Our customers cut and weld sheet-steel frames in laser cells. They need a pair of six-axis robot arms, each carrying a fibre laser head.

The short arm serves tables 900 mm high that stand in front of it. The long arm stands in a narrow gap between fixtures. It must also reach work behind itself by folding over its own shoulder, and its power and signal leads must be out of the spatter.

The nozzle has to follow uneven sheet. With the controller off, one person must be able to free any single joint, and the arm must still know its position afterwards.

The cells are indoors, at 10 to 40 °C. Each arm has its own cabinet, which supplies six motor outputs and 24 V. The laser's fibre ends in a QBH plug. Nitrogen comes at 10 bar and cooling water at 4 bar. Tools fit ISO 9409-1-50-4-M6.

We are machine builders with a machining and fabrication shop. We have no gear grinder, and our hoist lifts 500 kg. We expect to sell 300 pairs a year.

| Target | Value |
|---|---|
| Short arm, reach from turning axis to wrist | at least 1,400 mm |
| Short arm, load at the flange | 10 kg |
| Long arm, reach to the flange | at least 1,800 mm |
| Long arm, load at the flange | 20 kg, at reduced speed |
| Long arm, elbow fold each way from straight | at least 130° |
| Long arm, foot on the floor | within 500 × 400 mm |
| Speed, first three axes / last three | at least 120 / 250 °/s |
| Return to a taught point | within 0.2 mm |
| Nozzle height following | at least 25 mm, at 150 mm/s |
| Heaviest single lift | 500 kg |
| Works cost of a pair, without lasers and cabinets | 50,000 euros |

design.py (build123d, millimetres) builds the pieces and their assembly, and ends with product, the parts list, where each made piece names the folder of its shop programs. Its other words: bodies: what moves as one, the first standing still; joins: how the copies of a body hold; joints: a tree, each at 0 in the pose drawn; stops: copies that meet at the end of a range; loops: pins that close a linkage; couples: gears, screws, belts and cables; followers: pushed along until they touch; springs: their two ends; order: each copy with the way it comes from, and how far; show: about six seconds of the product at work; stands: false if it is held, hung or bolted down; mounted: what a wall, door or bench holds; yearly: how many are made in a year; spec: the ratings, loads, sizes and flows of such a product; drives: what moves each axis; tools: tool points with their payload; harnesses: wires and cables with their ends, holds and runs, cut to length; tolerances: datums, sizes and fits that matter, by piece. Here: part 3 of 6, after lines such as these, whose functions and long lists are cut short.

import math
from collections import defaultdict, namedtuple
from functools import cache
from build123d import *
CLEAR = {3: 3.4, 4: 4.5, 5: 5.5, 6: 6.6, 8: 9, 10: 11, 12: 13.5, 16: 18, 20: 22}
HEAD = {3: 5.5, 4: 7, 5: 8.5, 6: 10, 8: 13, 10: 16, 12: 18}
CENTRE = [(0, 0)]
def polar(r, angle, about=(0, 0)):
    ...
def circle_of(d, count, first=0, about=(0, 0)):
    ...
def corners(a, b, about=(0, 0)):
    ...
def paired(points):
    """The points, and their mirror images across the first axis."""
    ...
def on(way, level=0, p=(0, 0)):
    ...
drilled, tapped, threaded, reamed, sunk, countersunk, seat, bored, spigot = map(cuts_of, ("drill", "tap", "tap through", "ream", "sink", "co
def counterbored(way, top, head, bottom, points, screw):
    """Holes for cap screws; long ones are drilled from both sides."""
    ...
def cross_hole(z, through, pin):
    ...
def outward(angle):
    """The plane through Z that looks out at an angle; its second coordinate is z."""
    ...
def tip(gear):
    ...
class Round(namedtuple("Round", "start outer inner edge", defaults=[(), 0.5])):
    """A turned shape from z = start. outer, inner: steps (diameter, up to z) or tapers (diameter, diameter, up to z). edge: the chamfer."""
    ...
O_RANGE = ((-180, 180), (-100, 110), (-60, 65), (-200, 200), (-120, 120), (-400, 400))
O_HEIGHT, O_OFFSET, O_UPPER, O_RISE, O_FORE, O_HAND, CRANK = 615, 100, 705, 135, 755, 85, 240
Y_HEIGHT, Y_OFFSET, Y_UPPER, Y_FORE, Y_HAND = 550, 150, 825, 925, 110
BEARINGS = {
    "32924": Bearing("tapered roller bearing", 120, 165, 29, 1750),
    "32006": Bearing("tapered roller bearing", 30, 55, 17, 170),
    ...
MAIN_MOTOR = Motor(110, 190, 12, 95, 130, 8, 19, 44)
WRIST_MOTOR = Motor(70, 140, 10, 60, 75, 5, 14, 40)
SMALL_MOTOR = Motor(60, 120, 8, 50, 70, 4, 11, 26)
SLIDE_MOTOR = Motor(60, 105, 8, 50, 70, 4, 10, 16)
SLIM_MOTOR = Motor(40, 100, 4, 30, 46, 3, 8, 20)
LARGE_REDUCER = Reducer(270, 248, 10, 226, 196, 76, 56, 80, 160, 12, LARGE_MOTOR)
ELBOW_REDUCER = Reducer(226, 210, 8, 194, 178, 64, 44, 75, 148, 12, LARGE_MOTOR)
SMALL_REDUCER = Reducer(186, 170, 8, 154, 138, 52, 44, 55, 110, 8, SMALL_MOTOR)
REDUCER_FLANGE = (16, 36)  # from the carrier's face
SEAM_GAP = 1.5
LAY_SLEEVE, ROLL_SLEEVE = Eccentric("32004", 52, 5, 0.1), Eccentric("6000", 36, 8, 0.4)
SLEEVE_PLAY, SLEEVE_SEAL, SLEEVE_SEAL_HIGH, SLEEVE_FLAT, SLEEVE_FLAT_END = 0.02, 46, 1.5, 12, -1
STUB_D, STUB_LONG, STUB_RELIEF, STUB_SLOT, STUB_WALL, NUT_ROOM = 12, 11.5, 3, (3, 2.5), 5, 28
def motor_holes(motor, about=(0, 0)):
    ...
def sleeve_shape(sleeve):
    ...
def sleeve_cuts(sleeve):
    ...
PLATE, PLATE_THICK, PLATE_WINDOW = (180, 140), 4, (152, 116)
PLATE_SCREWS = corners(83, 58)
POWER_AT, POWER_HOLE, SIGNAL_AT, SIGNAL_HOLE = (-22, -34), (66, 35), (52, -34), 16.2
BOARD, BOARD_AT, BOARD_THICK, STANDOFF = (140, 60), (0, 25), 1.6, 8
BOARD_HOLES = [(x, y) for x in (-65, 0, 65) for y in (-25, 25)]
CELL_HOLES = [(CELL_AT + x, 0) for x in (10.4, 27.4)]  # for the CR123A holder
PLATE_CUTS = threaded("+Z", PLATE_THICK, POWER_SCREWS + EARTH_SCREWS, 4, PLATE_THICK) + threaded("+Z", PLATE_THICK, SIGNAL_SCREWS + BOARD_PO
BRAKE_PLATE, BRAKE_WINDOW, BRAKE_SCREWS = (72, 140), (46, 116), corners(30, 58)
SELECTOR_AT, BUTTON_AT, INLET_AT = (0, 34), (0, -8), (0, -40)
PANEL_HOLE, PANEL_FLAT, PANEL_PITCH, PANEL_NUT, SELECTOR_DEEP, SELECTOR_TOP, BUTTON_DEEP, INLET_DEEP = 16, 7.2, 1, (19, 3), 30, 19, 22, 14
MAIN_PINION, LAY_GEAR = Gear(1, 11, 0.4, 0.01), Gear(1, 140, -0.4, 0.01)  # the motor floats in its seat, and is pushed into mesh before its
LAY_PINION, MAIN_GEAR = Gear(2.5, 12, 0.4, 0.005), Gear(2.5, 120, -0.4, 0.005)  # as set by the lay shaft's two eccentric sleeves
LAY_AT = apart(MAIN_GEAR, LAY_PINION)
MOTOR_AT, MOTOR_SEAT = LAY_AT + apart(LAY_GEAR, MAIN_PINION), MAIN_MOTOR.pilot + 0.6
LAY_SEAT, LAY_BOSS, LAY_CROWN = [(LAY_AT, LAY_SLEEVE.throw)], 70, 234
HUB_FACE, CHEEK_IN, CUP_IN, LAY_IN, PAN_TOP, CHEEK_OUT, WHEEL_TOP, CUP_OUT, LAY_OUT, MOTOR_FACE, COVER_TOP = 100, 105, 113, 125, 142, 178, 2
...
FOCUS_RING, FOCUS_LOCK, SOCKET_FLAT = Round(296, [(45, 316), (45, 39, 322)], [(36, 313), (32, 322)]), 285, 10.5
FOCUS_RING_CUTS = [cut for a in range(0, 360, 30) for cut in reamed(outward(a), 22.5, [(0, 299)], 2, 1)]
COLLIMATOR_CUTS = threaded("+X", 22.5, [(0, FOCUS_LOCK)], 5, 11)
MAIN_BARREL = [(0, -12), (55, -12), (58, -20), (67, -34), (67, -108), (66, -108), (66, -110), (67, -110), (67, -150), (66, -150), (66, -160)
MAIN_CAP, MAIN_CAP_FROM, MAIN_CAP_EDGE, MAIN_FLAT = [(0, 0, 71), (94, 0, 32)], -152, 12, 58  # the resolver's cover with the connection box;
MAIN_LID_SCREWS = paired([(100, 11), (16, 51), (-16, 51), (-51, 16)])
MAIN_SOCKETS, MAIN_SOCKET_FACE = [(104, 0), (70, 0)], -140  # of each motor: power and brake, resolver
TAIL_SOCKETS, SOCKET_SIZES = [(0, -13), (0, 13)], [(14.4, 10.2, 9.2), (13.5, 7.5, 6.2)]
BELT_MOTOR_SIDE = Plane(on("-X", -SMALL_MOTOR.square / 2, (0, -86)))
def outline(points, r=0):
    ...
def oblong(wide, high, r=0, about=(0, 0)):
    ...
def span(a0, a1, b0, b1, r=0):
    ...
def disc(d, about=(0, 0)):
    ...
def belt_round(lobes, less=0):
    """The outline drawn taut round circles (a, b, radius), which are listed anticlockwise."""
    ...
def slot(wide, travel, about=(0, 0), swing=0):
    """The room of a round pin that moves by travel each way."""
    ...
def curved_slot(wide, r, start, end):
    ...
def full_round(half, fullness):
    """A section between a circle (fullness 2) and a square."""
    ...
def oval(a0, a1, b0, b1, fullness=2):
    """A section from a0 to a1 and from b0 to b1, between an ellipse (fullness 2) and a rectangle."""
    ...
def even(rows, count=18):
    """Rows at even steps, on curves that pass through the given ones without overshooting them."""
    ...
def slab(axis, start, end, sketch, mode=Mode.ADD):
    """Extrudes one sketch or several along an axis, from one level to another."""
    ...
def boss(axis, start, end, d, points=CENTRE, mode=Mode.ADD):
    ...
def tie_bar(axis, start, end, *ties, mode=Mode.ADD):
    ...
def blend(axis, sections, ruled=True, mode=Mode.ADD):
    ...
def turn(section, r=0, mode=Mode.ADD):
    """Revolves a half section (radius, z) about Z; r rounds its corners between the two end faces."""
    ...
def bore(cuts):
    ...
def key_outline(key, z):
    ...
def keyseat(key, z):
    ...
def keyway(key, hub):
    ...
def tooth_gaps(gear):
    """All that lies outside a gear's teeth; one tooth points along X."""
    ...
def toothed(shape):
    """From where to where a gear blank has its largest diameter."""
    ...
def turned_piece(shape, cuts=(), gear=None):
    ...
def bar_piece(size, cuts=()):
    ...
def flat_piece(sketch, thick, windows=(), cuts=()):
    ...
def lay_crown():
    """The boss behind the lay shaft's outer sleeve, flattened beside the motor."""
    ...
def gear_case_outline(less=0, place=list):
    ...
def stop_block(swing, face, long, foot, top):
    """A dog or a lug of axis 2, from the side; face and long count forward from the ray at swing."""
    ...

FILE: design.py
def make_frame(cuts=FRAME_CUTS):
    """A bowl that rises from the gear case of axis 1 into two cheeks, which end in the gear cases of axes 2 and 3."""
    swung = Rot(0, 0, AXIS_1_SWING)
    bowl = lambda rows, count: [(z, oval(back, front, -half, half, fullness)) for z, back, front, half, fullness in even(rows, count)]
    with BuildPart() as frame:
        blend("Z", bowl(FRAME_ROWS, 18), ruled=False)
        blend("Z", bowl(FRAME_ROOM, 7), ruled=False, mode=Mode.SUBTRACT)
        slab("X", -150, O_OFFSET, span(-FEET_GAP, FEET_GAP, FRAME_DECK, 600), Mode.SUBTRACT)
        slab("X", O_OFFSET, 300, outline([(y, z) for z, y in FRAME_MOUTH], 28), Mode.SUBTRACT)
        with BuildPart() as deck:
            slab("Z", FRAME_BOTTOM, FRAME_DECK, swung * belt_round(DECK_LOBES))
            fillet(deck.edges().group_by(Axis.Z)[-1], DECK_EDGE)
        with BuildPart() as crown:
            slab("Z", FRAME_DECK, FRAME_PAD - 2, swung * belt_round([(0, 0, 98), (MOTOR_AT, 0, 77)]))
            fillet(crown.edges().group_by(Axis.Z)[-1], 3)
        boss("Z", FRAME_DECK, FRAME_PAD, 147, DECK_MOTOR)
        slab("Z", FRAME_DECK, LAY_CROWN + GREASED_LIFT, swung * lay_crown())
        boss("Y", 170, SIGHT_FACE, 42, [SIGHT_AT])
        boss("Y", -176, LEVEL_FACE, 30, [LEVEL_AT])
        for dog in ARM_DOGS:
            met = dog.swing + O_RANGE[1][dog.sense > 0] + dog.sense * OVERRUN
            slab("Y", LUG_ROOT, LUG_FACE, Pos(O_OFFSET, O_HEIGHT) * stop_block(met, 0, dog.sense * LUG_LONG, dog.r - ARM_PAD[1] / 2, dog.r + ARM_PAD[1] / 2))
        for s in (1, -1):
            with BuildPart() as cheek:
                slab("Y", s * CHEEK_IN, s * CHEEK_OUT, gear_case_outline(0, on_cheek))
                fillet(cheek.edges().group_by(Axis.Y)[0 if s > 0 else -1], 24)
            boss("Y", s * 90, s * NUT_FACE_IN, NUT_ROOM, on_cheek([(LAY_AT, 0)]), Mode.SUBTRACT)
            slab("X", *EAR_LUG, span(s * LUG_IN, s * 171, 780, 832, 6))
            with BuildPart(mode=Mode.SUBTRACT) as room:
                slab("Y", s * (CHEEK_IN + 11), s * CHEEK_OUT, gear_case_outline(CASE_WALL, on_cheek))
                fillet(room.edges().group_by(Axis.Y)[0 if s > 0 else -1], 14)
                boss("Y", s * CHEEK_IN, s * CHEEK_OUT, 17, on_cheek(CASE_SCREWS + CASE_DOWELS), Mode.SUBTRACT)
                boss("Y", s * CHEEK_IN, s * (PAN_TOP - 1), 188, on_cheek(CENTRE), Mode.SUBTRACT)
                boss("Y", s * CHEEK_IN, s * (PAN_TOP - 2), LAY_BOSS, on_cheek([(LAY_AT, 0)]), Mode.SUBTRACT)
        with BuildPart(mode=Mode.SUBTRACT):
            slab("Z", FRAME_BOTTOM, 264, gear_case_outline(CASE_WALL, on_deck))
            boss("Z", FRAME_BOTTOM, 264, 22, on_deck(CASE_SCREWS + CASE_DOWELS), Mode.SUBTRACT)
            boss("Z", UPPER_CUP - 2, 264, 184, mode=Mode.SUBTRACT)
            boss("Z", UPPER_CUP - 2, 264, 18, on_deck(CUP_RING_SCREWS), Mode.SUBTRACT)
        tie_bar("Y", -CHEEK_IN - 8, -44, FRAME_TIE)
        tie_bar("Z", FRAME_DECK - 2, 330, *DECK_TIES)
        bore(cuts)
    return frame.part


def make_gear_cover(cuts=GEAR_COVER_CUTS):
    with BuildPart() as cover:
        slab("Z", CHEEK_OUT, 183, gear_case_outline(6))
        slab("Z", 183, 187, gear_case_outline())
        blend("Z", [(z, gear_case_outline(less)) for z, less in ((187, 0), (195, 8), (203, 28), (210, 54), (215, 80))], ruled=False)
        turn([(0, 205), (112, 205), (112, 212), (94, 220), (90, 225), (84, 225), (83, COVER_TOP), (0, COVER_TOP)])
        slab("Z", 184, MOTOR_FACE, belt_round([(LAY_AT, 0, LAY_BOSS / 2), (MOTOR_AT, 0, 81)]))
        slab("Z", MOTOR_FACE, LAY_CROWN, lay_crown())
        boss("Z", 200, PLUG_FACE + 3, 34, OIL_PLUGS)
        boss("Z", 185, COVER_BOSS_TOP, 33, CASE_SCREWS[1:])
        with BuildPart(mode=Mode.SUBTRACT):
            blend("Z", [(CHEEK_OUT, gear_case_outline(32)), (198, gear_case_outline(46))])
            boss("Z", 181, 198, 184, mode=Mode.SUBTRACT)
            boss("Z", CHEEK_OUT, 217, 150)
        bore(cuts)
    return cover.part


def arm_section(back, front, half, less=0):
    back, front, half = back + less, front - less, half - less
    return outline(paired([(front, half - 17), (front - 28, half), (back + 16, half), (back, half - 14)]), 7)

def make_upper_arm(cuts=ARM_CUTS):
    with BuildPart() as arm:
        blend("Z", [(z, arm_section(*row)) for z, *row in ARM_ROWS])
        slab("Z", *ARM_LIP, arm_section(10, ARM_ROWS[3][2] + 7, ARM_ROWS[3][3] - 1))
        boss("Y", ARM_LEFT, 90, ARM_HUB - 30, mode=Mode.SUBTRACT)
        with BuildPart() as hub:
            boss("Y", 3 - HUB_FACE, ARM_LEFT, ARM_HUB)
            fillet(hub.edges().filter_by(GeomType.CIRCLE), 5)
        boss("Y", -HUB_FACE, -90, 128)
        boss("Y", -ARM_EYE_FACE, ARM_EYE_FACE, ARM_EYE, [(0, O_UPPER)])
        for x, at in BUFFERS:
            slab("X", x - 22, x, oblong(44, 50, 5, at))
        boss("Y", -ARM_BOSS_FACE, ARM_BOSS_FACE, 20, ARM_BOSSES)
        for dog in ARM_DOGS:
            slab("Y", DOG_FACE, dog.root, stop_block(dog.swing, -dog.sense * ARM_PAD[2], -dog.sense * dog.long, dog.foot, dog.r + ARM_PAD[1] / 2))
        slab(ROD_STOP, -ROD_STOP_RIB[2], 0, oblong(*ROD_STOP_RIB[:2], 5))
        with BuildPart(mode=Mode.SUBTRACT):  # the harness's way
            blend("Z", [(z, arm_section(*row, ARM_WALL)) for z, *row in ARM_ROWS[:3]] + [(600, arm_section(-62, 44, 58, ARM_WALL)), (660, arm_section(-44, 44, 50, ARM_WALL))])
            boss("Y", -88, 36, ARM_HUB - 18)
            boss("Y", 36, 90, ARM_HUB - 14, mode=Mode.SUBTRACT)
            boss("Y", -90, -66, 124, mode=Mode.SUBTRACT)
            boss("X", 94, 120, 24, [BUFFERS[0][1]], Mode.SUBTRACT)
            boss("Y", 30, ARM_LEFT, 100)
            boss("Y", -ARM_EYE_FACE, ARM_EYE_FACE, 47, [(0, O_UPPER)])
            slab("Y", -64, 36, outline([(0, 0), polar(150, -35), polar(190, -90), polar(190, -160), polar(150, 132)]))
            slab("X", -80, -30, span(-46, 10, 514, 656, 20))
            tie_bar("Y", -70, -32, HUB_TIE, mode=Mode.SUBTRACT)
        bore(cuts)
    return arm.part


def make_arm_pad(cuts=ARM_PAD_CUTS):
    return flat_piece(oblong(*ARM_PAD[:2]), ARM_PAD[2], cuts=cuts)


def make_crank(cuts=CRANK_CUTS):
    with BuildPart() as crank:
        slab("Y", CRANK_WEB, 97, belt_round([(0, 0, 92), (-CRANK, 0, 31)]))
        fillet(crank.edges().filter_by(Plane.XZ), 4)
        boss("Y", 64, HUB_FACE, 124)
        boss("Y", CRANK_END, 64, 90)
        blend("Y", [(ROD_BOSS, disc(44, (-CRANK, 0))), (CRANK_WEB + 2, disc(52, (-CRANK, 0)))])
        boss("Y", CRANK_END, CRANK_WEB + 6, 54, mode=Mode.SUBTRACT)  # blind: the hub shuts the oil in
        bore(cuts)
    return crank.part


def make_parallel_rod(cuts=ROD_CUTS):
    eyes = [(0, 0), (0, O_UPPER)]
    with BuildPart() as rod:
        blend("Z", [(z, oblong(deep, wide, 9)) for z, deep, wide in even(ROD_ROWS)], ruled=False)
        boss("Y", -ROD_WIDE / 2, ROD_WIDE / 2, ROD_EYE, eyes)
        boss("Y", -ROD_WIDE / 2, ROD_WIDE / 2, 44, eyes, Mode.SUBTRACT)
        blend("X", [(-18, span(-23, 23, 140, 565, 16)), (4, span(-18, 18, 145, 560, 12))], mode=Mode.SUBTRACT)
        bore(cuts)
    return rod.part


def make_elbow_housing(cuts=ELBOW_CUTS):
    """A dome round the forearm's bearings, on a fork whose left cheek reaches back to the parallel rod."""
    rows, (start, end) = even(DOME_ROWS, 12), DOME_ROOM
    with BuildPart() as housing:
        slab("X", ELBOW_BACK, ELBOW_RIM, belt_round(RIM_LOBES))
        fillet(housing.edges().group_by(Axis.X)[-1], 6)
        blend("X", [(x, oval(*row, 2.1)) for x, *row in rows], ruled=False)
        blend("X", [(x, oval(y0, y1, 170, top, 4)) for x, y0, y1, top in even(RIDGE_ROWS, 12)], ruled=False)
        slab("Z", ELBOW_PAD - 2, 280, span(*RIDGE_RECESS, 12), Mode.SUBTRACT)
        slab("X", ELBOW_BACK, -70, belt_round(GEAR_CASE_LOBES, 3))
        slab(ROLL_SET, 20, ROLL_SET_FACE, slot(16, 7, swing=90))
        boss("X", 152, ELBOW_NOSE, ELBOW_BARREL, [TUBE_AT])
        boss("X", 150, ELBOW_NOSE - 4, ELBOW_BARREL + 6, [TUBE_AT])
        blend("Z", [(230, disc(38, HOLDER_AT)), (ELBOW_PAD, disc(32, HOLDER_AT))])
        blend("Y", [(90, disc(28, ELBOW_STUD)), (ELBOW_STUD_FACE, disc(20, ELBOW_STUD))])
        for s in (1, -1):
            with BuildPart() as cheek:
                slab("Y", s * FORK_IN, s * 88, outline(ELBOW_CHEEK, 14))
                fillet(cheek.edges().group_by(Axis.Y)[-1 if s > 0 else 0], 8)
            blend("Y", [(s * 80, disc(104)), (s * FORK_OUT, disc(94))])
        with BuildPart() as lever:
            slab("Y", 72, 104, belt_round([(-60, -8, 38), (-CRANK, 0, 32)]))
            fillet(lever.edges().filter_by(Plane.XZ), 7)
        blend("Y", [(ROD_BOSS, disc(44, (-CRANK, 0))), (76, disc(48, (-CRANK, 0)))])
        slab("Y", -106, -94, outline(SHELF, 8))
        slab("Y", -100, -70, span(66, 140, 140, 172, 6))
        tie_bar("Z", 14, 80, ELBOW_TIE)
        boss("Y", -FORK_IN, FORK_IN, ARM_EYE + 6, mode=Mode.SUBTRACT)
        with BuildPart(mode=Mode.SUBTRACT):
            slab("X", ELBOW_BACK, ELBOW_FLOOR, belt_round(GEAR_CASE_LOBES, 8))
            boss("X", ELBOW_BACK, ELBOW_FLOOR, 20, GEAR_CASE_SCREWS + GEAR_CASE_DOWELS, Mode.SUBTRACT)
            boss("X", ELBOW_BACK, ELBOW_FLOOR, SPINDLE_WHEEL_ROOM, [TUBE_AT])
            blend("X", [(x, disc(d, TUBE_AT)) for x, d in ((ELBOW_FLOOR, 94), (end - 2, 94), (end - 1, 138), (end + 4, 138), (128, 100), (ELBOW_NOSE, 100))])
        with BuildPart(mode=Mode.SUBTRACT):  # the dome's room, less the bosses that stand in it
            blend("X", [(x, oval(y0 + DOME_WALL, y1 - DOME_WALL, z0 + DOME_WALL, z1 - DOME_WALL, 2.1)) for x, y0, y1, z0, z1 in rows], ruled=False)
            slab("X", start, end, disc(400, TUBE_AT), Mode.INTERSECT)
            slab("Z", ELBOW_PAD - 11, 280, span(RIDGE_RECESS[0], RIDGE_RECESS[1], -20, 38), Mode.SUBTRACT)
            blend("X", [(start, disc(130, TUBE_AT)), (-46, disc(116, TUBE_AT))], mode=Mode.SUBTRACT)
            boss("X", start, -54, 52, [ROLL_SEAT], Mode.SUBTRACT)
            slab(ROLL_SET, 0, ROLL_SET_FACE, slot(18, 7, swing=90), Mode.SUBTRACT)
            boss("Y", 94, ELBOW_STUD_FACE, 20, [ELBOW_STUD], Mode.SUBTRACT)
        bore(cuts)
    return housing.part


def make_wrist_gear_case(cuts=GEAR_CASE_CUTS):
    with BuildPart() as case:
        slab("X", CASE_BACK, ELBOW_BACK, belt_round(GEAR_CASE_DRUM))
        fillet(case.edges().group_by(Axis.X)[0], 4)
        boss("Y", -60, CASE_PLUG_FACE, 30, CASE_PLUGS)
        with BuildPart(mode=Mode.SUBTRACT):
            slab("X", CASE_FLOOR, ELBOW_BACK, belt_round(GEAR_CASE_DRUM, 5))
            boss("X", CASE_FLOOR, ELBOW_BACK, 20, GEAR_CASE_SCREWS + GEAR_CASE_DOWELS, Mode.SUBTRACT)
        slab(CASE_CLIP, -17, 0, slot(18, 4, (-4, 0)))
        bore(cuts)
    return case.part


def make_motor_cover(cuts=MOTOR_COVER_CUTS):
    back = MOTOR_BACK - MOTOR_COVER_DEEP
    with BuildPart() as cover:
        slab("X", back, MOTOR_COVER_RIM, belt_round(MOTOR_COVER_LOBES))
        fillet(cover.edges().group_by(Axis.X)[0], 12)
        with BuildPart(mode=Mode.SUBTRACT) as room:
            slab("X", back + MOTOR_COVER_WALL, MOTOR_BACK, belt_round(MOTOR_COVER_LOBES, MOTOR_COVER_WALL))
            fillet(room.edges().group_by(Axis.X)[0], 8)
            boss("X", back, MOTOR_BACK, 12, MOTOR_COVER_SCREWS, Mode.SUBTRACT)
            boss("X", back, MOTOR_COVER_SEAT + 4, 18, MOTOR_COVER_SCREWS, Mode.SUBTRACT)
        boss("X", back, MOTOR_COVER_SEAT, 10, MOTOR_COVER_SCREWS, Mode.SUBTRACT)
        bore(cuts)
    return cover.part


def make_motor_plate(cuts=MOTOR_PLATE_CUTS):
    return flat_piece(belt_round(MOTOR_COVER_LOBES), MOTOR_PLATE_THICK, [*(oblong(*PLUG_WINDOW, 5, p) for p in WRIST_MOTORS_AT), *(disc(CLEAR[5], p) for p in MOTOR_COVER_SCREWS)], cuts)


def make_forearm_tube(cuts=FOREARM_CUTS):
    with BuildPart() as tube:
        with BuildSketch(Plane.XZ):
            with BuildLine():
                skin = Spline([(r, z) for z, r in even(TUBE_ROWS, 7)], tangents=[(0, 1), (0, 1)])
                Polyline(skin @ 1, (TUBE_ROWS[-1][1], TUBE_END), (0, TUBE_END), (0, TUBE_ROWS[0][0]), skin @ 0)
            make_face()
        revolve(axis=Axis.Z)
        turn(TUBE_ROOM, mode=Mode.SUBTRACT)
        for angle in TUBE_POCKETS:
            slab(outward(angle), TUBE_POCKET_FLOOR, 70, span(*TUBE_POCKET, 6), Mode.SUBTRACT)
        bore(cuts)
    return tube.part


def screw_pockets(points, r):
    """Cast pockets round screw heads, open to the outside."""
    return [belt_round([(y, z, r), (1.5 * y, 1.5 * z, r + 1)]) for y, z in points]


def make_wrist_housing(cuts=WRIST_CUTS):
    with BuildPart() as housing:
        blend("X", [(WRIST_SPIGOT, disc(128)), (WRIST_BACK + 12, disc(128)), (-40, disc(108))])
        slab("Y", -WRIST_SIDE, WRIST_SIDE, span(-200, 100, -80, 80), Mode.INTERSECT)
        slab("Y", -WRIST_SIDE, WRIST_SIDE, belt_round(WRIST_LOBES))
        slab("Y", -FORK_GAP, FORK_GAP, outline(THROAT, 6), Mode.SUBTRACT)
        slab("X", WRIST_SCREW_SEAT + 2, -50, screw_pockets(WRIST_SCREWS, 8.5), Mode.SUBTRACT)
        slab("Y", -22, 22, outline(paired([(TIP_WALL, 11), (-68, 21), (-134, 21), (-143, 11)]), 4), Mode.SUBTRACT)
        for s in (1, -1):
            slab("Y", s * POCKET_FLOOR, s * WRIST_SIDE, belt_round(WRIST_LOBES, WRIST_RIM), Mode.SUBTRACT)
        bore(cuts)
    return housing.part


def make_wrist_cover(cuts=SIDE_COVER_CUTS):
    with BuildPart() as cover:
        slab("Z", WRIST_SIDE, SIDE_COVER_TOP - 2, belt_round(WRIST_LOBES))
        boss("Z", WRIST_SIDE, SIDE_COVER_TOP, 92)
        bore(cuts)
    return cover.part


def tilt_body(hand, drum, cuts):
    with BuildPart() as body:
        boss("Y", -DRUM_SIDE, DRUM_SIDE, drum)
        boss("X", 0, nose_of(hand), TURN_D)
        bore(cuts)
    return body.part


def make_tilt_body(cuts=tilt_body_cuts(O_HAND, O_DRUM)):
    return tilt_body(O_HAND, O_DRUM, cuts)


def make_lifting_ear():
    return flat_piece(outline(EAR, 4), EAR_THICK, [outline(EAR_EYE, 4), *(disc(9, p) for p in EAR_SCREWS)])


def make_connector_plate(cuts=PLATE_CUTS):
    return flat_piece(oblong(*PLATE, 6), PLATE_THICK, [oblong(*POWER_HOLE, 3, POWER_AT), disc(SIGNAL_HOLE, SIGNAL_AT), *(disc(5.5, p) for p in PLATE_SCREWS)], cuts)


def panel_hole(at=(0, 0), play=0):
    return (disc(PANEL_HOLE + 2 * play, at) - oblong(10, 20, 0, (at[0] + PANEL_FLAT + play + 5, at[1]))).face()


def make_brake_plate():
    return flat_piece(oblong(*BRAKE_PLATE, 6), PLATE_THICK, [*(panel_hole(p, 0.1) for p in (SELECTOR_AT, BUTTON_AT, INLET_AT)), *(disc(CLEAR[5], p) for p in BRAKE_SCREWS)])


def make_resolver_board():
    return flat_piece(oblong(*BOARD), BOARD_THICK, [disc(3.2, p) for p in BOARD_HOLES + CELL_HOLES])


# ---------------------------------------------------------------- Orange: gears, shafts and pins


def make_output_wheel():
    middle = sum(toothed(OUTPUT_WHEEL)) / 2
    with BuildPart() as wheel:
        turn(OUTPUT_WHEEL)
        turn(WHEEL_WEB, mode=Mode.SUBTRACT)
        turn([(r, 2 * middle - z) for r, z in WHEEL_WEB], mode=Mode.SUBTRACT)
        bore(OUTPUT_WHEEL_CUTS)
        slab("Z", *toothed(OUTPUT_WHEEL), tooth_gaps(MAIN_GEAR), Mode.SUBTRACT)
    return wheel.part


def keyed_shaft(shape, key, z, cuts=(), gear=None):
    with BuildPart() as shaft:
        add(turned_piece(shape, cuts, gear))
        keyseat(key, z)
    return shaft.part


def keyed_hub(shape, key, gear=None):
    with BuildPart() as hub:
        add(turned_piece(shape, gear=gear))
        keyway(key, shape)
    return hub.part


def make_lay_shaft():
    return keyed_shaft(LAY_SHAFT, LAY_KEY, LAY_KEY_AT, gear=LAY_PINION)


def make_lay_wheel():
    return keyed_hub(LAY_WHEEL, LAY_KEY, LAY_GEAR)


def stub_slot():
    return oblong(STUB_SLOT[0], STUB_D + 2)


def make_lay_sleeve(cuts=sleeve_cuts(LAY_SLEEVE)):
    """The slot points along the throw."""
    shape = sleeve_shape(LAY_SLEEVE)
    with BuildPart() as sleeve:
        turn(shape)
        slab("Z", shape.start, shape.start + STUB_SLOT[1], stub_slot(), Mode.SUBTRACT)
        bore(cuts)
    return sleeve.part


def sleeve_flat():
    return span(-ROLL_SLEEVE.outside / 2, -SLEEVE_FLAT, -14, 14)


def make_roll_sleeve(cuts=sleeve_cuts(ROLL_SLEEVE)):
    with BuildPart() as sleeve:
        turn(sleeve_shape(ROLL_SLEEVE))
        slab("Z", -ROLL_SLEEVE.floor, SLEEVE_FLAT_END, sleeve_flat(), Mode.SUBTRACT)
        bore(cuts)
    return sleeve.part


def make_cup_ring(cuts=CUP_RING_CUTS):
    return flat_piece(disc(CUP_RING[0]), CUP_RING_THICK, [disc(CUP_RING[1])], cuts)


def make_hub_ring():
    return turned_piece(HUB_RING)


def make_hub_cap():
    return turned_piece(HUB_CAP, HUB_CAP_CUTS)


def make_cable_guide():
    return turned_piece(CABLE_GUIDE)


def make_rod_pin():
    return turned_piece(ROD_PIN, ROD_PIN_CUTS)


def make_rod_spacer():
    return turned_piece(ROD_SPACER)


def make_elbow_journal():
    return turned_piece(JOURNAL)


def make_tie_rod():
    return bar_piece(TIE_ROD)


def make_elbow_cap():
    return turned_piece(ELBOW_CAP, ELBOW_CAP_CUTS)


def make_spindle():
    return turned_piece(SPINDLE, SPINDLE_CUTS)


def make_spindle_wheel():
    return turned_piece(SPINDLE_WHEEL, SPINDLE_WHEEL_CUTS, SPINDLE_GEAR)


def make_roll_shaft():
    return turned_piece(ROLL_SHAFT, cross_hole(ROLL_PIN, 12, 3), ROLL_PINION)


def make_roll_wheel():
    return turned_piece(ROLL_WHEEL, cross_hole(ROLL_PIN, 22, 3), ROLL_GEAR)


def make_outer_wheel():
    return turned_piece(OUTER_WHEEL, OUTER_WHEEL_CUTS, OUTER_GEAR)


def make_inner_wheel():
    return turned_piece(INNER_WHEEL, cross_hole(INNER_PIN, 22, 3), INNER_GEAR)


def make_outer_shaft():
    return bar_piece(OUTER_SHAFT, OUTER_SHAFT_CUTS)


def make_inner_shaft():
    return bar_piece(INNER_SHAFT, INNER_SHAFT_CUTS)


def make_tilt_pinion():
    return turned_piece(TILT_SHAFT, MITRE_SEAT_CUTS, TILT_PINION)


def make_turn_pinion():
    return turned_piece(TURN_SHAFT, MITRE_SEAT_CUTS, TURN_PINION)


def make_idler():
    return turned_piece(IDLER, gear=IDLER_GEAR)


def make_idler_stud():
    return turned_piece(IDLER_STUD)


def make_steady_sleeve():
    return turned_piece(STEADY)


def make_bearing_cap():
    return turned_piece(BEARING_CAP, BEARING_CAP_CUTS)


def make_pinion_keeper():
    lobes = [(0, 0, PINION_KEEPER[0] / 2), *((*p, PINION_KEEPER_EAR) for p in PINION_KEEPER_SCREWS)]
    return flat_piece(belt_round(lobes), PINION_KEEPER_THICK, [disc(PINION_KEEPER[1]), *(disc(CLEAR[4], p) for p in PINION_KEEPER_SCREWS)])


def make_mitre_spacer():
    return turned_piece(MITRE_SPACER)


def make_tip_spacer():
    return turned_piece(TIP_SPACER)


def make_cheek_wheel():
    return keyed_hub(CHEEK_WHEEL, WRIST_KEY, CHEEK_GEAR)

def make_cross_shaft(cuts=MITRE_SEAT_CUTS):
    return keyed_shaft(CROSS_SHAFT, WRIST_KEY, WRIST_KEY_AT, cuts)


def make_trunnion():
    return turned_piece(TRUNNION, TRUNNION_CUTS)


def make_hand_shaft(cuts=MITRE_SEAT_CUTS):
    return keyed_shaft(hand_shaft_shape(O_HAND), WRIST_KEY, nose_of(O_HAND) + HAND_KEY_AT, cuts)


def make_tool_flange():
    return turned_piece(TOOL_FLANGE, FLANGE_CUTS)


# ---------------------------------------------------------------- Yellow: castings and covers


def stop_groove(stop, face, low, high):
    """The dog's groove, and for each pad a pocket that grips its ends; the wall is thicker behind it."""
    wide, long = stop.pad
    for at in pad_places(stop, low, high):
        plane = Plane(face * at)
        slab(plane, -JOINT_WALL - 6, -STOP_POCKET, oblong(stop.room - 1, long + 2 * PAD_PLATE + 8, 14))
        slab(plane, -PAD_HIGH - 0.5, 0, oblong(wide - 0.4, long + 2 * PAD_PLATE), Mode.SUBTRACT)
        slab(plane, -STOP_POCKET, 0, oblong(stop.room, long - 8, 5), Mode.SUBTRACT)
    slab(Plane(face), -STOP_GROOVE, 0, curved_slot(stop.tooth[0] + 5, stop.r, stop.swing + low - stop.beyond / 2, stop.swing + high + stop.beyond / 2), Mode.SUBTRACT)


def ring_part(inside, outside, half_angle):
    """A part of a ring about Z, centred on X, with round corners."""
    arcs = [Edge.make_three_point_arc(*(polar(r, s * half_angle) for s in (-1, 0, 1))) for r in (inside, outside)]
    face = Face(Wire(arcs + [Edge.make_line(arcs[0] @ t, arcs[1] @ t) for t in (0, 1)]))
    return face.fillet_2d(2, face.vertices())


def stop_dog(stop, cuts):
    """The tooth's flanks lie flat on the plates as it meets them."""
    face, radii, (wide, long) = REDUCER_FLANGE[0], (stop.reducer.body / 2 + 0.5, stop.reducer.flange / 2 + 1), stop.tooth
    taper = math.tan(math.asin((stop.pad[1] / 2 + PAD_PLATE) / stop.r))
    with BuildPart() as dog:
        slab("Z", face - DOG_FOOT, face, ring_part(*radii, 50))
        slab("Z", SEAM_GAP, face, ring_part(*radii, 10.5))
        slab("Z", DOG_TIP, face, outline(paired([(stop.r + s * wide / 2, (long + s * wide * taper) / 2) for s in (1, -1)]), 1.5))
        bore(cuts)
    return dog.part


def make_stop_dog(cuts=dog_cuts(LARGE_STOP)):
    return stop_dog(LARGE_STOP, cuts)


def make_elbow_stop_dog(cuts=dog_cuts(ELBOW_STOP)):
    return stop_dog(ELBOW_STOP, cuts)


def make_stop_pad(stop=LARGE_STOP):
    return flat_piece(oblong(*stop.pad), PAD_HIGH)


def make_elbow_stop_pad():
    return make_stop_pad(ELBOW_STOP)


def make_stop_plate(stop=LARGE_STOP):
    return flat_piece(oblong(stop.pad[0] - 1, PAD_PLATE), PAD_HIGH)


def make_elbow_stop_plate():
    return make_stop_plate(ELBOW_STOP)


def make_column(cuts=COLUMN_CUTS):
    inside = COLUMN_R - COLUMN_WALL
    with BuildPart() as column:
        turn([(0, COLUMN_FOOT - 2), (COLUMN_FOOT_R - 2, COLUMN_FOOT - 2), (160, 116), (0, 116)])
        slab("Z", 0, 120, oblong(500, 220), Mode.INTERSECT)
        turn([(0, 0), (COLUMN_FOOT_R, 0), (COLUMN_FOOT_R - 1, COLUMN_FOOT), (165, COLUMN_FOOT), (COLUMN_R, COLUMN_TOP), (0, COLUMN_TOP)])
        slab("Z", 0, COLUMN_TOP, oblong(500, 2 * COLUMN_FLAT), Mode.INTERSECT)
        slab(COLUMN_PLATE_AT, -60, 0, oblong(PLATE[0] + 6, PLATE[1] + 6, 9))
        slab(COLUMN_BRAKE_AT, -20, 0, oblong(BRAKE_PLATE[0] + 6, BRAKE_PLATE[1] + 6, 9))
        with BuildPart(mode=Mode.SUBTRACT):
            turn([(0, 0), (inside + 8, 0), (inside, COLUMN_TOP - JOINT_WALL), (0, COLUMN_TOP - JOINT_WALL)])
            with BuildPart():  # relief under the flared foot
                turn([(0, 0), (200, 0), (198, 38), (146, 100), (0, 100)])
                slab("Z", 0, 120, oblong(500, 180), Mode.INTERSECT)
            boss("Z", 300, COLUMN_TOP, LARGE_REDUCER.hollow)
            slab(COLUMN_PLATE_AT, -70, 0, oblong(*PLATE_WINDOW, 6))
            slab(COLUMN_BRAKE_AT, -30, 0, oblong(*BRAKE_WINDOW, 6))
            tie_bar("Y", -160, 160, COLUMN_TIE, mode=Mode.SUBTRACT)
        stop_groove(*Y_STOPS[0])
        bore(cuts)
    return column.part


def shoulder_barrel(wall):
    rows = [(y + wall * max(0, 1 - k / 4), z, r - wall * min(1.15, 0.3 + k / 3)) for k, (y, z, r) in enumerate(SHOULDER_ROWS)]
    blend("Y", [(y, Pos(Y_OFFSET, z) * Rot(0, 0, 215) * disc(2 * r)) for y, z, r in even(rows)], ruled=False)


@cache
def shoulder_shell():
    """The shoulder and its cover in one: an egg along axis 2 on a neck about axis 1."""
    with BuildPart() as shell:
        shoulder_barrel(0)
        turn(NECK, 50)
        boss("Y", SHOULDER_BAND, JOINT_FACE, SHOULDER_BAND_D, [SHOULDER_AT])
        slab("X", NECK_PAD - 15, NECK_PAD, span(-MARK_PAD / 2, MARK_PAD / 2, COLUMN_TOP + SEAM_GAP, COLUMN_TOP + 24))
        slab("X", BAND_PAD - 15, BAND_PAD, span(SHOULDER_BAND + 4, JOINT_FACE, Y_HEIGHT - MARK_PAD / 2, Y_HEIGHT + MARK_PAD / 2))
        boss("Y", JOINT_FACE, 200, 340, [SHOULDER_AT], Mode.SUBTRACT)
        with BuildPart(mode=Mode.SUBTRACT):
            shoulder_barrel(SHELL_WALL)
            boss("Z", 300, 399, 2 * COLUMN_R - 10, mode=Mode.SUBTRACT)
            turn([(0, 330), (108, 330), (108, 399), (136, 399), (116, 448), (66, 488), (14, 495), (0, 495)])
            slab("Y", JOINT_FACE - JOINT_WALL, 200, span(-200, 400, 300, 800), Mode.SUBTRACT)
            for u, v in SHOULDER_SCREWS:
                slab(SHOULDER_SEAM, -24, 130, belt_round([(u, v, 12), (u * 1.25, v * 1.25, 16)]), Mode.SUBTRACT)
            tie_bar("Y", -12, JOINT_FACE, SHOULDER_TIE, mode=Mode.SUBTRACT)
        boss("Y", 100, JOINT_FACE, LARGE_REDUCER.hollow, [SHOULDER_AT], Mode.SUBTRACT)
        stop_groove(*Y_STOPS[1])
    return shell.part


def parted(shell, seam, cuts, screws=()):
    """A shell's casting below the seam, or its cover, which stands on the seam and has pockets for its screws."""
    with BuildPart() as piece:
        if screws:
            add(seam.location.inverse() * shell)
            split(bisect_by=Plane.XY, keep=Keep.TOP)
            slab("Z", SEAM_SCREW_SEAT, 170, screw_pockets(screws, 6.5), Mode.SUBTRACT)
        else:
            add(shell)
            split(bisect_by=seam, keep=Keep.BOTTOM)
        bore(cuts)
    return piece.part


def make_shoulder(cuts=SHOULDER_CUTS):
    return parted(shoulder_shell(), SHOULDER_SEAM, cuts)


def make_shoulder_cover(cuts=SHOULDER_COVER_CUTS):
    return parted(shoulder_shell(), SHOULDER_SEAM, cuts, SHOULDER_SCREWS)


def make_side_arm(cuts=Y_ARM_CUTS):
    """Yellow's upper arm: a tapering case, bevelled on its inner side, with a hub at each end."""
    with BuildPart() as arm:
        slab("Y", Y_ARM_CREASE, Y_ARM_OUT, belt_round(Y_ARM_LOBES))
        fillet(arm.edges().group_by(Axis.Y)[-1], 8)
        blend("Y", [(Y_ARM_IN, belt_round(Y_ARM_LOBES, Y_ARM_BEVEL)), (Y_ARM_CREASE, belt_round(Y_ARM_LOBES))])
        for (x, z, r), lid in zip(Y_ARM_LOBES, (SHOULDER_LID, ELBOW_LID)):
            boss("Y", JOINT_FACE + SEAM_GAP, Y_ARM_CREASE + 5, 2 * r - 2, [(x, z)])
            boss("Y", Y_ARM_OUT - 1, LID_FACE, lid, [(x, z)])
        slab(HATCH_AT, -45, 0, oblong(*HATCH, 14))
        with BuildPart(mode=Mode.SUBTRACT):
            blend("Y", [(y, belt_round(Y_ARM_LOBES, less)) for y, less in ((Y_ARM_IN + 10, Y_ARM_BEVEL + 6), (Y_ARM_CREASE + 4, 10), (282, 10), (Y_ARM_OUT - 10, 22))])
            for (x, z, r), lid, reducer in zip(Y_ARM_LOBES, (SHOULDER_LID, ELBOW_LID), (LARGE_REDUCER, ELBOW_REDUCER)):
                boss("Y", Y_ARM_IN, 204, reducer.flange + 6, [(x, z)], Mode.SUBTRACT)
                boss("Y", Y_ARM_IN, 186, reducer.flange + 22, [(x, z)], Mode.SUBTRACT)
                boss("Y", JOINT_FACE, 210, reducer.body - 10, [(x, z)])
                boss("Y", 280, LID_FACE, lid - 44, [(x, z)])
            boss("Y", 284, LID_FACE, 14, SHOULDER_LID_SCREWS[1:] + [(x, z + Y_UPPER) for x, z in ELBOW_LID_SCREWS], Mode.SUBTRACT)
            slab(HATCH_AT, -22, 0, oblong(*HATCH, 14), Mode.SUBTRACT)
            slab(HATCH_AT, -50, 0, oblong(*HATCH_WINDOW, 8))
            for start, end in ((Y_ARM_IN, SPRING_PLANE - PIVOT_GAP / 2), (SPRING_PLANE + PIVOT_GAP / 2, Y_ARM_OUT)):
                boss("Y", start, end, 42, [(0, SPRING_PIVOT)], Mode.SUBTRACT)
            tie_bar("Y", 258, Y_ARM_OUT, *Y_ARM_TIES, mode=Mode.SUBTRACT)
        boss("Z", EYE_FACE - 26, EYE_FACE, 38, [EYE_AT])
        bore(cuts)
    return arm.part


def make_foot_sleeve():
    return turned_piece(FOOT_SLEEVE)


def make_shoulder_lid(cuts=SHOULDER_LID_CUTS):
    return flat_piece(disc(SHOULDER_LID), LID_THICK, cuts=cuts)


def make_elbow_lid(cuts=ELBOW_LID_CUTS):
    return flat_piece(disc(ELBOW_LID), LID_THICK, cuts=cuts)


def make_spring_hatch(cuts=HATCH_CUTS):
    return flat_piece(oblong(*HATCH, 14), HATCH_THICK, [], cuts)


def elbow_barrel(wall):
    rows = [(x + wall * max(0, 1 - k / 4), half - wall * min(1, 0.3 + k / 4), n) for k, (x, half, n) in enumerate(Y_ELBOW_ROWS)]
    blend("X", [(x, full_round(half, n)) for x, half, n in even(rows, 14)], ruled=False)


@cache
def elbow_shell():
    with BuildPart() as shell:
        elbow_barrel(0)
        slab("Y", 0, JOINT_FACE, belt_round(Y_ELBOW_LOBES))
        with BuildPart(mode=Mode.SUBTRACT):
            elbow_barrel(SHELL_WALL - 1)
            slab("Y", 0, JOINT_FACE, belt_round(Y_ELBOW_LOBES, SHELL_WALL - 1))
            slab("Y", JOINT_FACE - JOINT_WALL, 200, oblong(500, 500), Mode.SUBTRACT)
            slab("X", ROLL_FACE - ROLL_WALL, 200, oblong(500, 500), Mode.SUBTRACT)
            for u, v in ELBOW_SCREWS:
                slab(ELBOW_SEAM, -24, 90, belt_round([(u, v, 11), (u * 1.3, v * 1.3, 14)]), Mode.SUBTRACT)
            tie_bar("Z", -130, 130, Y_ELBOW_TIE, Y_AXIS_TIE, mode=Mode.SUBTRACT)
        boss("Y", 100, JOINT_FACE, ELBOW_REDUCER.hollow, mode=Mode.SUBTRACT)
        boss("X", 140, ROLL_FACE, SMALL_REDUCER.hollow, mode=Mode.SUBTRACT)
        stop_groove(*Y_STOPS[2])
    return shell.part


def make_elbow(cuts=Y_ELBOW_CUTS):
    return parted(elbow_shell(), ELBOW_SEAM, cuts)


def make_elbow_cover(cuts=ELBOW_COVER_CUTS):
    return parted(elbow_shell(), ELBOW_SEAM, cuts, ELBOW_SCREWS)


def forearm_body(wall, start, end):
    blend("X", [(x, oblong(wide - 2 * wall, high - 2 * wall, Y_WRIST_CORNER - wall)) for x, wide, high in even(Y_FORE_ROWS, 12)], ruled=False)
    boss("X", start, end, Y_FORE_D - 2 * wall, mode=Mode.INTERSECT)


def make_forearm(cuts=Y_FORE_CUTS):
    """Round at the elbow; four flats grow out of it and run to the wrist."""
    with BuildPart() as forearm:
        forearm_body(0, ROLL_FACE + SEAM_GAP, Y_FORE_END + 1)
        boss("Z", OUTLET_FACE - 2, OUTLET_FACE + 6, 40, [OUTLET_AT])
        boss("Z", OUTLET_FACE - 4, OUTLET_FACE + 8, 20, SPARE_OUTLETS)
        with BuildPart(mode=Mode.SUBTRACT):
            forearm_body(Y_FORE_WALL, ROLL_FACE + 64, Y_FORE_END + 1)
            boss("X", ROLL_FACE, ROLL_FACE + 70, SMALL_REDUCER.body - 10)
            slab("X", Y_FORE_END - 30, Y_FORE_END + 1, screw_pockets(Y_WRIST_SCREWS + Y_WRIST_DOWELS, 7.5), Mode.SUBTRACT)
            tie_bar("Z", -100, 100, Y_FORE_TIE, mode=Mode.SUBTRACT)
        bore(cuts)
    return forearm.part


def make_wrist_fork(cuts=Y_WRIST_CUTS):
    wide, high = Y_WRIST_SIZE
    with BuildPart() as fork:
        blend("X", [(Y_WRIST_BACK, oblong(wide, high, Y_WRIST_CORNER)), (-112, oblong(wide, high, Y_WRIST_CORNER)), (-68, oblong(2 * Y_WRIST_SIDE - 1, 138, 18)), (0, oblong(2 * Y_WRIST_SIDE - 1, 134, 18))])
        boss("Y", -Y_WRIST_SIDE, Y_WRIST_SIDE, Y_CHEEK)
        slab("Y", -FORK_GAP, FORK_GAP, outline(Y_THROAT, 8), Mode.SUBTRACT)
        slab("X", Y_WRIST_SCREW_SEAT, -62, screw_pockets(Y_WRIST_SCREWS, 8), Mode.SUBTRACT)
        for s in (1, -1):  # a pocket and a belt's tunnel on each side
            slab("X", Y_WRIST_BACK, -88, span(-s * 46, s * 16, s * 5, s * 58, 8), Mode.SUBTRACT)
            slab("Y", s * (BELT_IN - 4), s * (BELT_OUT + 3), Rot(0, 0, s * BELT_SWING) * span(0, BELT_SPAN, -23, 23), Mode.SUBTRACT)
        bore(cuts)
    return fork.part


def make_long_tilt_body(cuts=tilt_body_cuts(Y_HAND, Y_DRUM)):
    return tilt_body(Y_HAND, Y_DRUM, cuts)


def make_long_hand_shaft(cuts=MITRE_SEAT_CUTS):
    return keyed_shaft(hand_shaft_shape(Y_HAND), WRIST_KEY, nose_of(Y_HAND) + HAND_KEY_AT, cuts)


def make_wrist_lid():
    return turned_piece(Y_LID, Y_LID_CUTS)


def motor_slots():
    return [slot(SMALL_MOTOR.pilot + 0.3, TENSION_TRAVEL), *(slot(CLEAR[SMALL_MOTOR.screw], TENSION_TRAVEL, p) for p in motor_holes(SMALL_MOTOR))]


def make_motor_bracket():
    half, inside = SMALL_MOTOR.square / 2, ANGLE_FRONT - ANGLE_THICK
    with BuildPart() as bracket:
        slab("Y", -half, half, outline([(ANGLE_BACK, 0), (inside, 0), (inside, ANGLE_FOOT), (ANGLE_FRONT, ANGLE_FOOT), (ANGLE_FRONT, ANGLE_THICK), (ANGLE_BACK, ANGLE_THICK)]))
        for corner, r in (((ANGLE_FRONT, 0, ANGLE_THICK), 2 * ANGLE_THICK), ((inside, 0, 0), ANGLE_THICK)):
            fillet(bracket.edges().filter_by(Axis.Y).sort_by_distance(corner)[0], r)
        slab("Z", 0, ANGLE_THICK, motor_slots(), Mode.SUBTRACT)
        boss("X", inside, ANGLE_FRONT, CLEAR[6], ANGLE_SCREWS, Mode.SUBTRACT)
    return bracket.part


# ---------------------------------------------------------------- Yellow: spring unit


def make_spring_liner():
    return bar_piece(SPRING_LINER)


def make_spring_tube():
    return bar_piece(SPRING_TUBE, SPRING_TUBE_CUTS)


def make_tube_head():
    return turned_piece(SPRING_HEAD, SPRING_HEAD_CUTS)


def make_tube_foot():
    return turned_piece(SPRING_FOOT, SPRING_FOOT_CUTS)


def make_piston():
    return turned_piece(PISTON, PISTON_CUTS)


def make_pull_rod():
    return bar_piece(SPRING_ROD)


def make_spring_spacer():
    return bar_piece(SPRING_SPACER)


def make_balancer_spring():
    return bar_piece((SPRING_D, SPRING_D - 2 * SPRING_WIRE, 0, PISTON_FACE - SPRING_SPACER[3]))


def make_pivot_pin():
    return turned_piece(PIVOT_PIN, PIVOT_PIN_CUTS)


def make_crank_spacer():
    return turned_piece(CRANK_SPACER)


def make_crank_pin():
    return turned_piece(CRANK_PIN)


# ---------------------------------------------------------------- laser head and height slide


def slide_outline():
    return span(-SLIDE_WIDE / 2, SLIDE_WIDE / 2, SLIDE_BOTTOM, SLIDE_TOP)


def make_head_bracket(cuts=BRACKET_CUTS):
    with BuildPart() as bracket:
        slab("Y", -BRACKET_WIDE / 2, BRACKET_WIDE / 2, outline(BRACKET))
        fillet(bracket.edges().filter_by(Axis.Y).sort_by_distance((BRACKET[2][0], 0, BRACKET[2][1]))[0], 12)
        slab("Y", BRACKET_WIDE / 2, BRACKET_CHEEK_FACE, span(*BRACKET_CHEEK))
        slab("X", SLIDE_BACK, SLIDE_FRONT, slide_outline(), Mode.SUBTRACT)
        bore(cuts)
    return bracket.part


def make_centring_ring():
    return turned_piece(CENTRING_RING)


def make_slide_body(cuts=SLIDE_CUTS):
    low, high = SLIDE_POCKET
    with BuildPart() as body:
        slab("X", SLIDE_BACK, SLIDE_FRONT, slide_outline())
        for floor, start, end in ((RAIL_LAND, low, high), (0, low, low + LAND_ROOM), (0, high - LAND_ROOM, high)):
            slab("X", SLIDE_FLOOR + floor, SLIDE_FRONT, span(-26, 26, start, end, 6.5), Mode.SUBTRACT)
        slab("X", SLIDE_FLOOR, SLIDE_FRONT, span(-RAIL_GROOVE / 2, RAIL_GROOVE / 2, low, high), Mode.SUBTRACT)
        bore(cuts)
    return body.part


def make_threaded_ring():
    return turned_piece(THREADED_RING, THREADED_RING_CUTS)


def make_carriage(cuts=CARRIAGE_CUTS):
    back, bottom, top = CARRIAGE_PLATE
    with BuildPart() as carriage:
        slab("X", back, -HEAD_HALF, span(-30, 30, bottom, top, 3))
        slab("X", BLOCK_TOP, back, span(-19.5, 19.5, CARRIAGE_BOTTOM, CARRIAGE_TOP))
        bore(cuts)
    return carriage.part


def make_slide_foot(cuts=FOOT_CUTS):
    side = outline(FOOT)
    with BuildPart() as foot:
        slab("Y", -BRACKET_WIDE / 2, BRACKET_WIDE / 2, side.fillet_2d(10, [side.vertices().sort_by_distance(FOOT[k])[0] for k in FOOT_HOLLOWS]))
        slab("Y", -SLIM_WIDE / 2, BRACKET_WIDE / 2, span(SLIM_BACK, SLIM_FRONT, SLIM_BOTTOM, SLIM_TOP), Mode.SUBTRACT)
        bore(cuts)
    return foot.part


def slim_outline(top=SLIM_TOP):
    return span(-SLIM_WIDE / 2, SLIM_WIDE / 2, SLIM_BOTTOM, top)


def make_slim_upright(cuts=SLIM_CUTS):
    low, high = SLIM_POCKET
    with BuildPart() as body:
        slab("X", SLIM_BACK, SLIM_FRONT, slim_outline())
        slab("X", SLIM_FACE, SLIM_FRONT, slim_outline(SLIM_STEP), Mode.SUBTRACT)
        for floor, start, end in ((SLIM_LAND, low, high), (0, low, low + 12), (0, high - 12, high)):
            slab("X", SLIM_FLOOR + floor, SLIM_FACE, span(-18, 18, start, end, 5.2), Mode.SUBTRACT)
        slab("X", SLIM_FLOOR, SLIM_FACE, span(-SLIM_GROOVE / 2, SLIM_GROOVE / 2, low, high), Mode.SUBTRACT)
        bore(cuts)
    return body.part


def make_slim_ring():
    return turned_piece(SLIM_RING, SLIM_RING_CUTS)

def make_slim_carriage(cuts=SLIM_CARRIAGE_CUTS):
    back, bottom, top = SLIM_PLATE
    with BuildPart() as carriage:
        slab("X", back, SLIM_FRONT, span(-SLIM_WIDE / 2, SLIM_WIDE / 2, bottom, top, 3))
        slab("X", SLIM_BLOCK_TOP, back, span(-15, 15, *SLIM_CARRIAGE, 5))
        slab("X", SLIM_FRONT, -HEAD_HALF, span(*SLIM_NECK, 3))
        bore(cuts)
    return carriage.part


def drawer_slot():
    return oblong(*DRAWER_SLOT, 5.3, (0, DRAWER_AT))


def make_head_body(cuts=HEAD_CUTS):
    x0, x1, side, z0, z1 = WATER_BLOCK
    with BuildPart() as body:
        slab("Z", HEAD_STEP, HEAD_TOP, oblong(2 * HEAD_HALF, 2 * HEAD_HALF))
        slab("Z", HEAD_BOTTOM, HEAD_STEP, oblong(56, 56, 2))
        slab("Y", side, -HEAD_HALF, span(x0, x1, z0, z1, 4))
        slab("X", DRAWER_BACK, HEAD_HALF, drawer_slot(), Mode.SUBTRACT)
        bore(cuts)
    return body.part


def make_glass_drawer(cuts=DRAWER_CUTS):
    with BuildPart() as drawer:
        slab("Z", DRAWER_AT - DRAWER_HALF, DRAWER_AT + DRAWER_HALF, outline(paired([(33, 28), (28, 28), (28, 14.4), (-16, 14.4)])))
        fillet([e for e in drawer.edges().filter_by(Axis.Z) if abs(e.center().Y) < 15], 3.2)
        bore(cuts)
    return drawer.part


def make_nozzle():
    return turned_piece(NOZZLE)


def make_sensor_cone():
    return turned_piece(SENSOR_CONE, SENSOR_CONE_CUTS)


def make_cone_bush():
    return turned_piece(CONE_BUSH)


def make_nozzle_nut():
    return turned_piece(NOZZLE_NUT)


def make_focus_tube():
    return turned_piece(FOCUS_TUBE, FOCUS_TUBE_CUTS)


def make_contact_sleeve():
    return bar_piece(CONTACT_SLEEVE)


def make_collimator_tube():
    return turned_piece(COLLIMATOR, COLLIMATOR_CUTS)


def make_focus_ring():
    return turned_piece(FOCUS_RING, FOCUS_RING_CUTS)


def make_lens_cell():
    return turned_piece(LENS_CELL)


def make_lens_spacer():
    return turned_piece(LENS_SPACER)


# ---------------------------------------------------------------- bought parts


def ring(inside, outside, wide, edge=0):
    return turned_piece(Round(0, [(outside, wide)], [(inside, wide)], edge))


def hexagon(flats):
    return outline(circle_of(flats / math.cos(math.pi / 6), 6))


def make_inner_ring(name):
    b = BEARINGS[name]
    return ring(b.bore, (b.bore + b.outside) / 2 - 0.06, b.width, 0.3)


def make_outer_ring(name):
    b = BEARINGS[name]
    return ring((b.bore + b.outside) / 2, b.outside, b.width, 0.3)


def make_cap_screw(d, long):
    with BuildPart() as screw:
        turn([(0, -long), (0.42 * d, -long), (d / 2, 0.08 * d - long), (d / 2, 0), (HEAD[d] / 2, 0), (HEAD[d] / 2, 0.9 * d), (HEAD[d] / 2 - 0.1 * d, d), (0, d)])
        slab("Z", 0.45 * d, d, hexagon({3: 2.5, 4: 3, 5: 4, 6: 5, 8: 6, 10: 8, 12: 10}[d]), Mode.SUBTRACT)
    return screw.part


def make_countersunk_screw(d, long, key):
    with BuildPart() as screw:
        turn([(0, -long), (0.4 * d, -long), (d / 2, 0.1 * d - long), (d / 2, -0.62 * d), (1.12 * d, 0), (0, 0)])
        slab("Z", -0.42 * d, 0, hexagon(key), Mode.SUBTRACT)
    return screw.part


def make_set_screw(d, long):
    with BuildPart() as screw:
        turn([(0, -long), (0.38 * d, -long), (d / 2, 0.12 * d - long), (d / 2, 0), (0, 0)])
        slab("Z", -0.46 * d, 0, hexagon(d / 2), Mode.SUBTRACT)
    return screw.part


def make_foot_bolt():
    with BuildPart() as bolt:
        turn(Round(-55, [(16, 0)], edge=0))
        slab("Z", 0, 10, hexagon(24))
    return bolt.part


def make_lock_nut():
    with BuildPart() as nut:
        slab("Z", 0, 10.8, hexagon(18))
        turn(Round(10.8, [(16.9, 14.4, 14.4)], edge=0))
        boss("Z", 0, 15, 12, mode=Mode.SUBTRACT)
    return nut.part


def make_plain_nut(d, flats, high):
    return flat_piece(hexagon(flats), high, [disc(d)])


def make_ring_nut(d, outside, high, notch):
    with BuildPart() as nut:
        turn(Round(0, [(outside, high)], [(d, high)], high / 11))
        with PolarLocations(outside / 2, 4):
            Box(*notch, 30, mode=Mode.SUBTRACT)
    return nut.part


def make_key(size, z=0):
    with BuildPart() as key:
        slab("X", size.floor, size.floor + size.high, key_outline(size, z))
    return key.part


def make_o_ring(inside, cord):
    with BuildPart() as seal:
        Torus((inside + cord) / 2, cord / 2)
    return seal.part


def make_lip_seal(inside, outside):
    a, b = inside / 2, outside / 2 + 0.1  # the sprung lip is drawn as it lies on the shaft
    with BuildPart() as seal:
        turn([(a + 1, 0), (b, 0), (b, SEAL_WIDE), (b - 1.5, SEAL_WIDE), (b - 1.5, 1.5), (a + 2.2, 1.5), (a + 1.8, 6), (a, 6), (a, 4.5)])
    return seal.part


def make_earth_screw():
    """Its captive toothed washer bites into the cable's lug."""
    with BuildPart() as screw:
        turn(Round(-4.5, [(4, 0), (7, 4.5)], edge=0))
        with BuildSketch():
            with PolarLocations(3.5, 8):
                Rectangle(1.4, 1.2)
        extrude(amount=0.5)
        slab("Z", 2, 4.5, hexagon(3), Mode.SUBTRACT)
    return screw.part


def make_oil_plug():
    with BuildPart() as plug:
        turn(Round(-12, [(16, 0), (21, 3)]))
        slab("Z", -4.5, 3, hexagon(8), Mode.SUBTRACT)
    return plug.part


def make_buffer():
    with BuildPart() as buffer:
        slab("Z", 0, BUFFER[2], oblong(*BUFFER[:2], 5))
        chamfer(buffer.edges().group_by(Axis.Z)[-1], 3)
        bore(counterbored("+Z", BUFFER[2], 8, 0, CENTRE, 8))
    return buffer.part


def motor_body(motor):
    """A servo motor's case with its brake and resolver; the flange's face is z = 0, the shaft points up."""
    half, flute = motor.square / 2, motor.circle / math.sqrt(8) - HEAD[motor.screw] / 2 - 1
    slab("Z", -motor.length, 0, oblong(motor.square, motor.square, motor.square / 10))
    slab("Z", -motor.length, -motor.flange, [span(i * flute, i * (half + 9), j * flute, j * (half + 9), 4) for i, j in corners(1, 1)], Mode.SUBTRACT)
    for z in (0.58, 0.84):  # the joints of stator, brake and resolver housings
        slab("Z", -z * motor.length, 1.5 - z * motor.length, Face(oblong(200, 200).outer_wire(), [oblong(motor.square - 2, motor.square - 2).outer_wire()]), Mode.SUBTRACT)
    turn(Round(0, [(motor.pilot - 0.04, 3)], edge=0))
    turn(rotor_shape(motor, 0.06), mode=Mode.SUBTRACT)


def motor_sockets(face):
    for at, (wide, high, deep) in zip(TAIL_SOCKETS, SOCKET_SIZES):
        slab(face, -deep, 0, oblong(wide, high, 0, at), Mode.SUBTRACT)


def slide_socket(face):
    slab(face, -9.2, 0, oblong(7.5, 7.5), Mode.SUBTRACT)


def motor_case(motor):
    tail = Plane(on("-Z", -motor.length))
    with BuildPart() as case:
        motor_body(motor)
        if motor == SLIDE_MOTOR:
            slide_socket(tail)
        elif motor == SLIM_MOTOR:
            slab("Y", -12, 12, outline(SLIM_HOOD, 3))
            slide_socket(Plane(SLIM_SOCKET))
        else:
            motor_sockets(tail)
        bore(drilled("+Z", 0, motor_holes(motor), CLEAR[motor.screw], motor.flange))
    return case.part


def make_belt_motor():
    with BuildPart() as case:
        motor_body(SMALL_MOTOR)
        motor_sockets(BELT_MOTOR_SIDE)
        bore(BELT_MOTOR_CUTS)
    return case.part


def rotor_shape(motor, play=0, end=None):
    drum = motor.square / 2 + 10 * play
    return Round(12 - motor.length - play, [(motor.shaft + play, -0.55 * motor.length - play), (drum, -20 + play), *(end or [(motor.shaft + play, motor.reach)])], edge=0)


def make_main_motor():
    """A round case on a square flange; a channel leads to each of its screws."""
    motor, lid = MAIN_MOTOR, -MAIN_MOTOR.length - 2
    with BuildPart() as case:
        turn(MAIN_BARREL)
        slab("Z", MAIN_CAP_FROM, 0, span(MAIN_FLAT, 80, -50, 50), Mode.SUBTRACT)
        with BuildPart() as cap:
            slab("Z", lid, MAIN_CAP_FROM, belt_round(MAIN_CAP))
            fillet(cap.edges().group_by(Axis.Z)[0], MAIN_CAP_EDGE)
            fillet(cap.edges().group_by(Axis.Z)[-1], 3)
        slab("Z", lid, -motor.flange, screw_pockets(motor_holes(motor), HEAD[motor.screw] / 2 + 1), Mode.SUBTRACT)
        slab("Z", -motor.flange, 0, oblong(motor.square, motor.square, motor.square / 10))
        turn(Round(0, [(motor.pilot - 0.04, 3)], edge=0))
        slab("Z", MAIN_CAP_FROM, MAIN_SOCKET_FACE, [disc(d, p) for d, p in zip((26, 14), MAIN_SOCKETS)])
        turn(Round(lid - 5, [(66, 76, lid)], edge=0))
        boss("Z", lid - 4, lid, HEAD[5], MAIN_LID_SCREWS)
        slab("Z", lid - 4, lid - 1, [Pos(*p) * hexagon(4) for p in MAIN_LID_SCREWS], Mode.SUBTRACT)
        turn(rotor_shape(motor, 0.06), mode=Mode.SUBTRACT)
        turn([(49.6, 0), (49.6, -1.6), (52.4, -1.6), (52.4, 0)], mode=Mode.SUBTRACT)
        bore(drilled("+Z", 0, motor_holes(motor), CLEAR[motor.screw], motor.flange))
    return case.part


def make_wrist_motor():
    with BuildPart() as case:
        add(motor_case(WRIST_MOTOR))
        bore(MOTOR_TAIL_CUTS)
    return case.part


def pinion_rotor(motor, gear, start):
    with BuildPart() as rotor:
        turn(rotor_shape(motor, end=[(motor.shaft, start), (tip(gear), motor.reach)]))
        slab("Z", start, motor.reach, tooth_gaps(gear), Mode.SUBTRACT)
    return rotor.part


def keyed_unit_shaft(shape, z):
    """A bought unit's shaft, with the key that comes with it."""
    with BuildPart() as shaft:
        turn(shape)
        add(make_key(WRIST_KEY, z))
    return shaft.part


def make_belt_rotor():
    return keyed_unit_shaft(rotor_shape(SMALL_MOTOR, end=[(WRIST_SEAT, SMALL_MOTOR.reach)]), WRIST_KEY_AT - BELT_MOTOR_FACE)


def pulley_d(teeth):
    return BELT_PITCH * teeth / math.pi - 0.76  # ISO 13050, 3M


def make_pulley(teeth):
    d, low, high = pulley_d(teeth), BELT_IN - 0.5, BELT_OUT + 0.5
    shape = Round(HUB_IN, [(20, low - 1), (d + 5, low), (d, high), (d + 5, high + 1)], [(WRIST_SHAFT, high + 1)], 0.3)
    with BuildPart() as pulley:
        turn(shape)
        boss("Z", low, high, 1.8, circle_of(d - 0.6, teeth), Mode.SUBTRACT)
        keyway(WRIST_KEY, shape)
    return pulley.part


def make_belt():
    lobes = [(x, 0, pulley_d(teeth) / 2) for x, teeth in ((0, LARGE_PULLEY), (BELT_SPAN, SMALL_PULLEY))]
    with BuildPart() as belt:
        slab("Z", BELT_IN, BELT_OUT, belt_round(lobes, -BELT_THICK))
        slab("Z", BELT_IN, BELT_OUT, belt_round(lobes), Mode.SUBTRACT)
    return belt.part


def make_tilt_reducer_case():
    """The circular spline of a strain wave reducer, with the outer ring of its crossed roller bearing."""
    shape = Round(PILOT_END, [(TILT_PILOT - 0.04, POCKET_FLOOR), (TILT_FLANGE, CHEEK_SCREW_SEAT), (82, 56)], [(TILT_OUTPUT + 0.08, 39), (74.08, 46), (60.1, 52.5), (WRIST_SHAFT + 0.1, 54.5), (24, 56)])
    return turned_piece(shape, drilled("+Z", CHEEK_SCREW_SEAT, TILT_CASE_SCREWS, 4.5, CHEEK_SCREW_SEAT - POCKET_FLOOR))


def make_tilt_reducer_output():
    return turned_piece(Round(TILT_FACE, [(TILT_OUTPUT - 0.04, 39.04), (74, 45.96)], [(0, 36), (60.1, 45.96)]), TILT_OUTPUT_CUTS)


def make_tilt_reducer_input():
    return keyed_unit_shaft(Round(38, [(60, 52.46), (WRIST_SEAT, HUB_OUT)]), WRIST_KEY_AT)


def make_turn_reducer_case():
    shape = Round(-2, [(TURN_PILOT - 0.04, 0), (TURN_D, TURN_CASE_LONG)], [(41, 0), (32, 2), (46.1, 14), (56.08, 22), (52.08, TURN_CASE_LONG)])
    return turned_piece(shape, drilled("+Z", TURN_CASE_LONG, TURN_CASE_SCREWS, 3.4, TURN_CASE_LONG))


def make_turn_reducer_output():
    return turned_piece(Round(2.5, [(46, 14.04), (56, 21.96), (52, TURN_LONG)], [(44, 14.04), (0, TURN_LONG - 2.5), (TURN_SPIGOT, TURN_LONG)]), TURN_OUTPUT_CUTS)
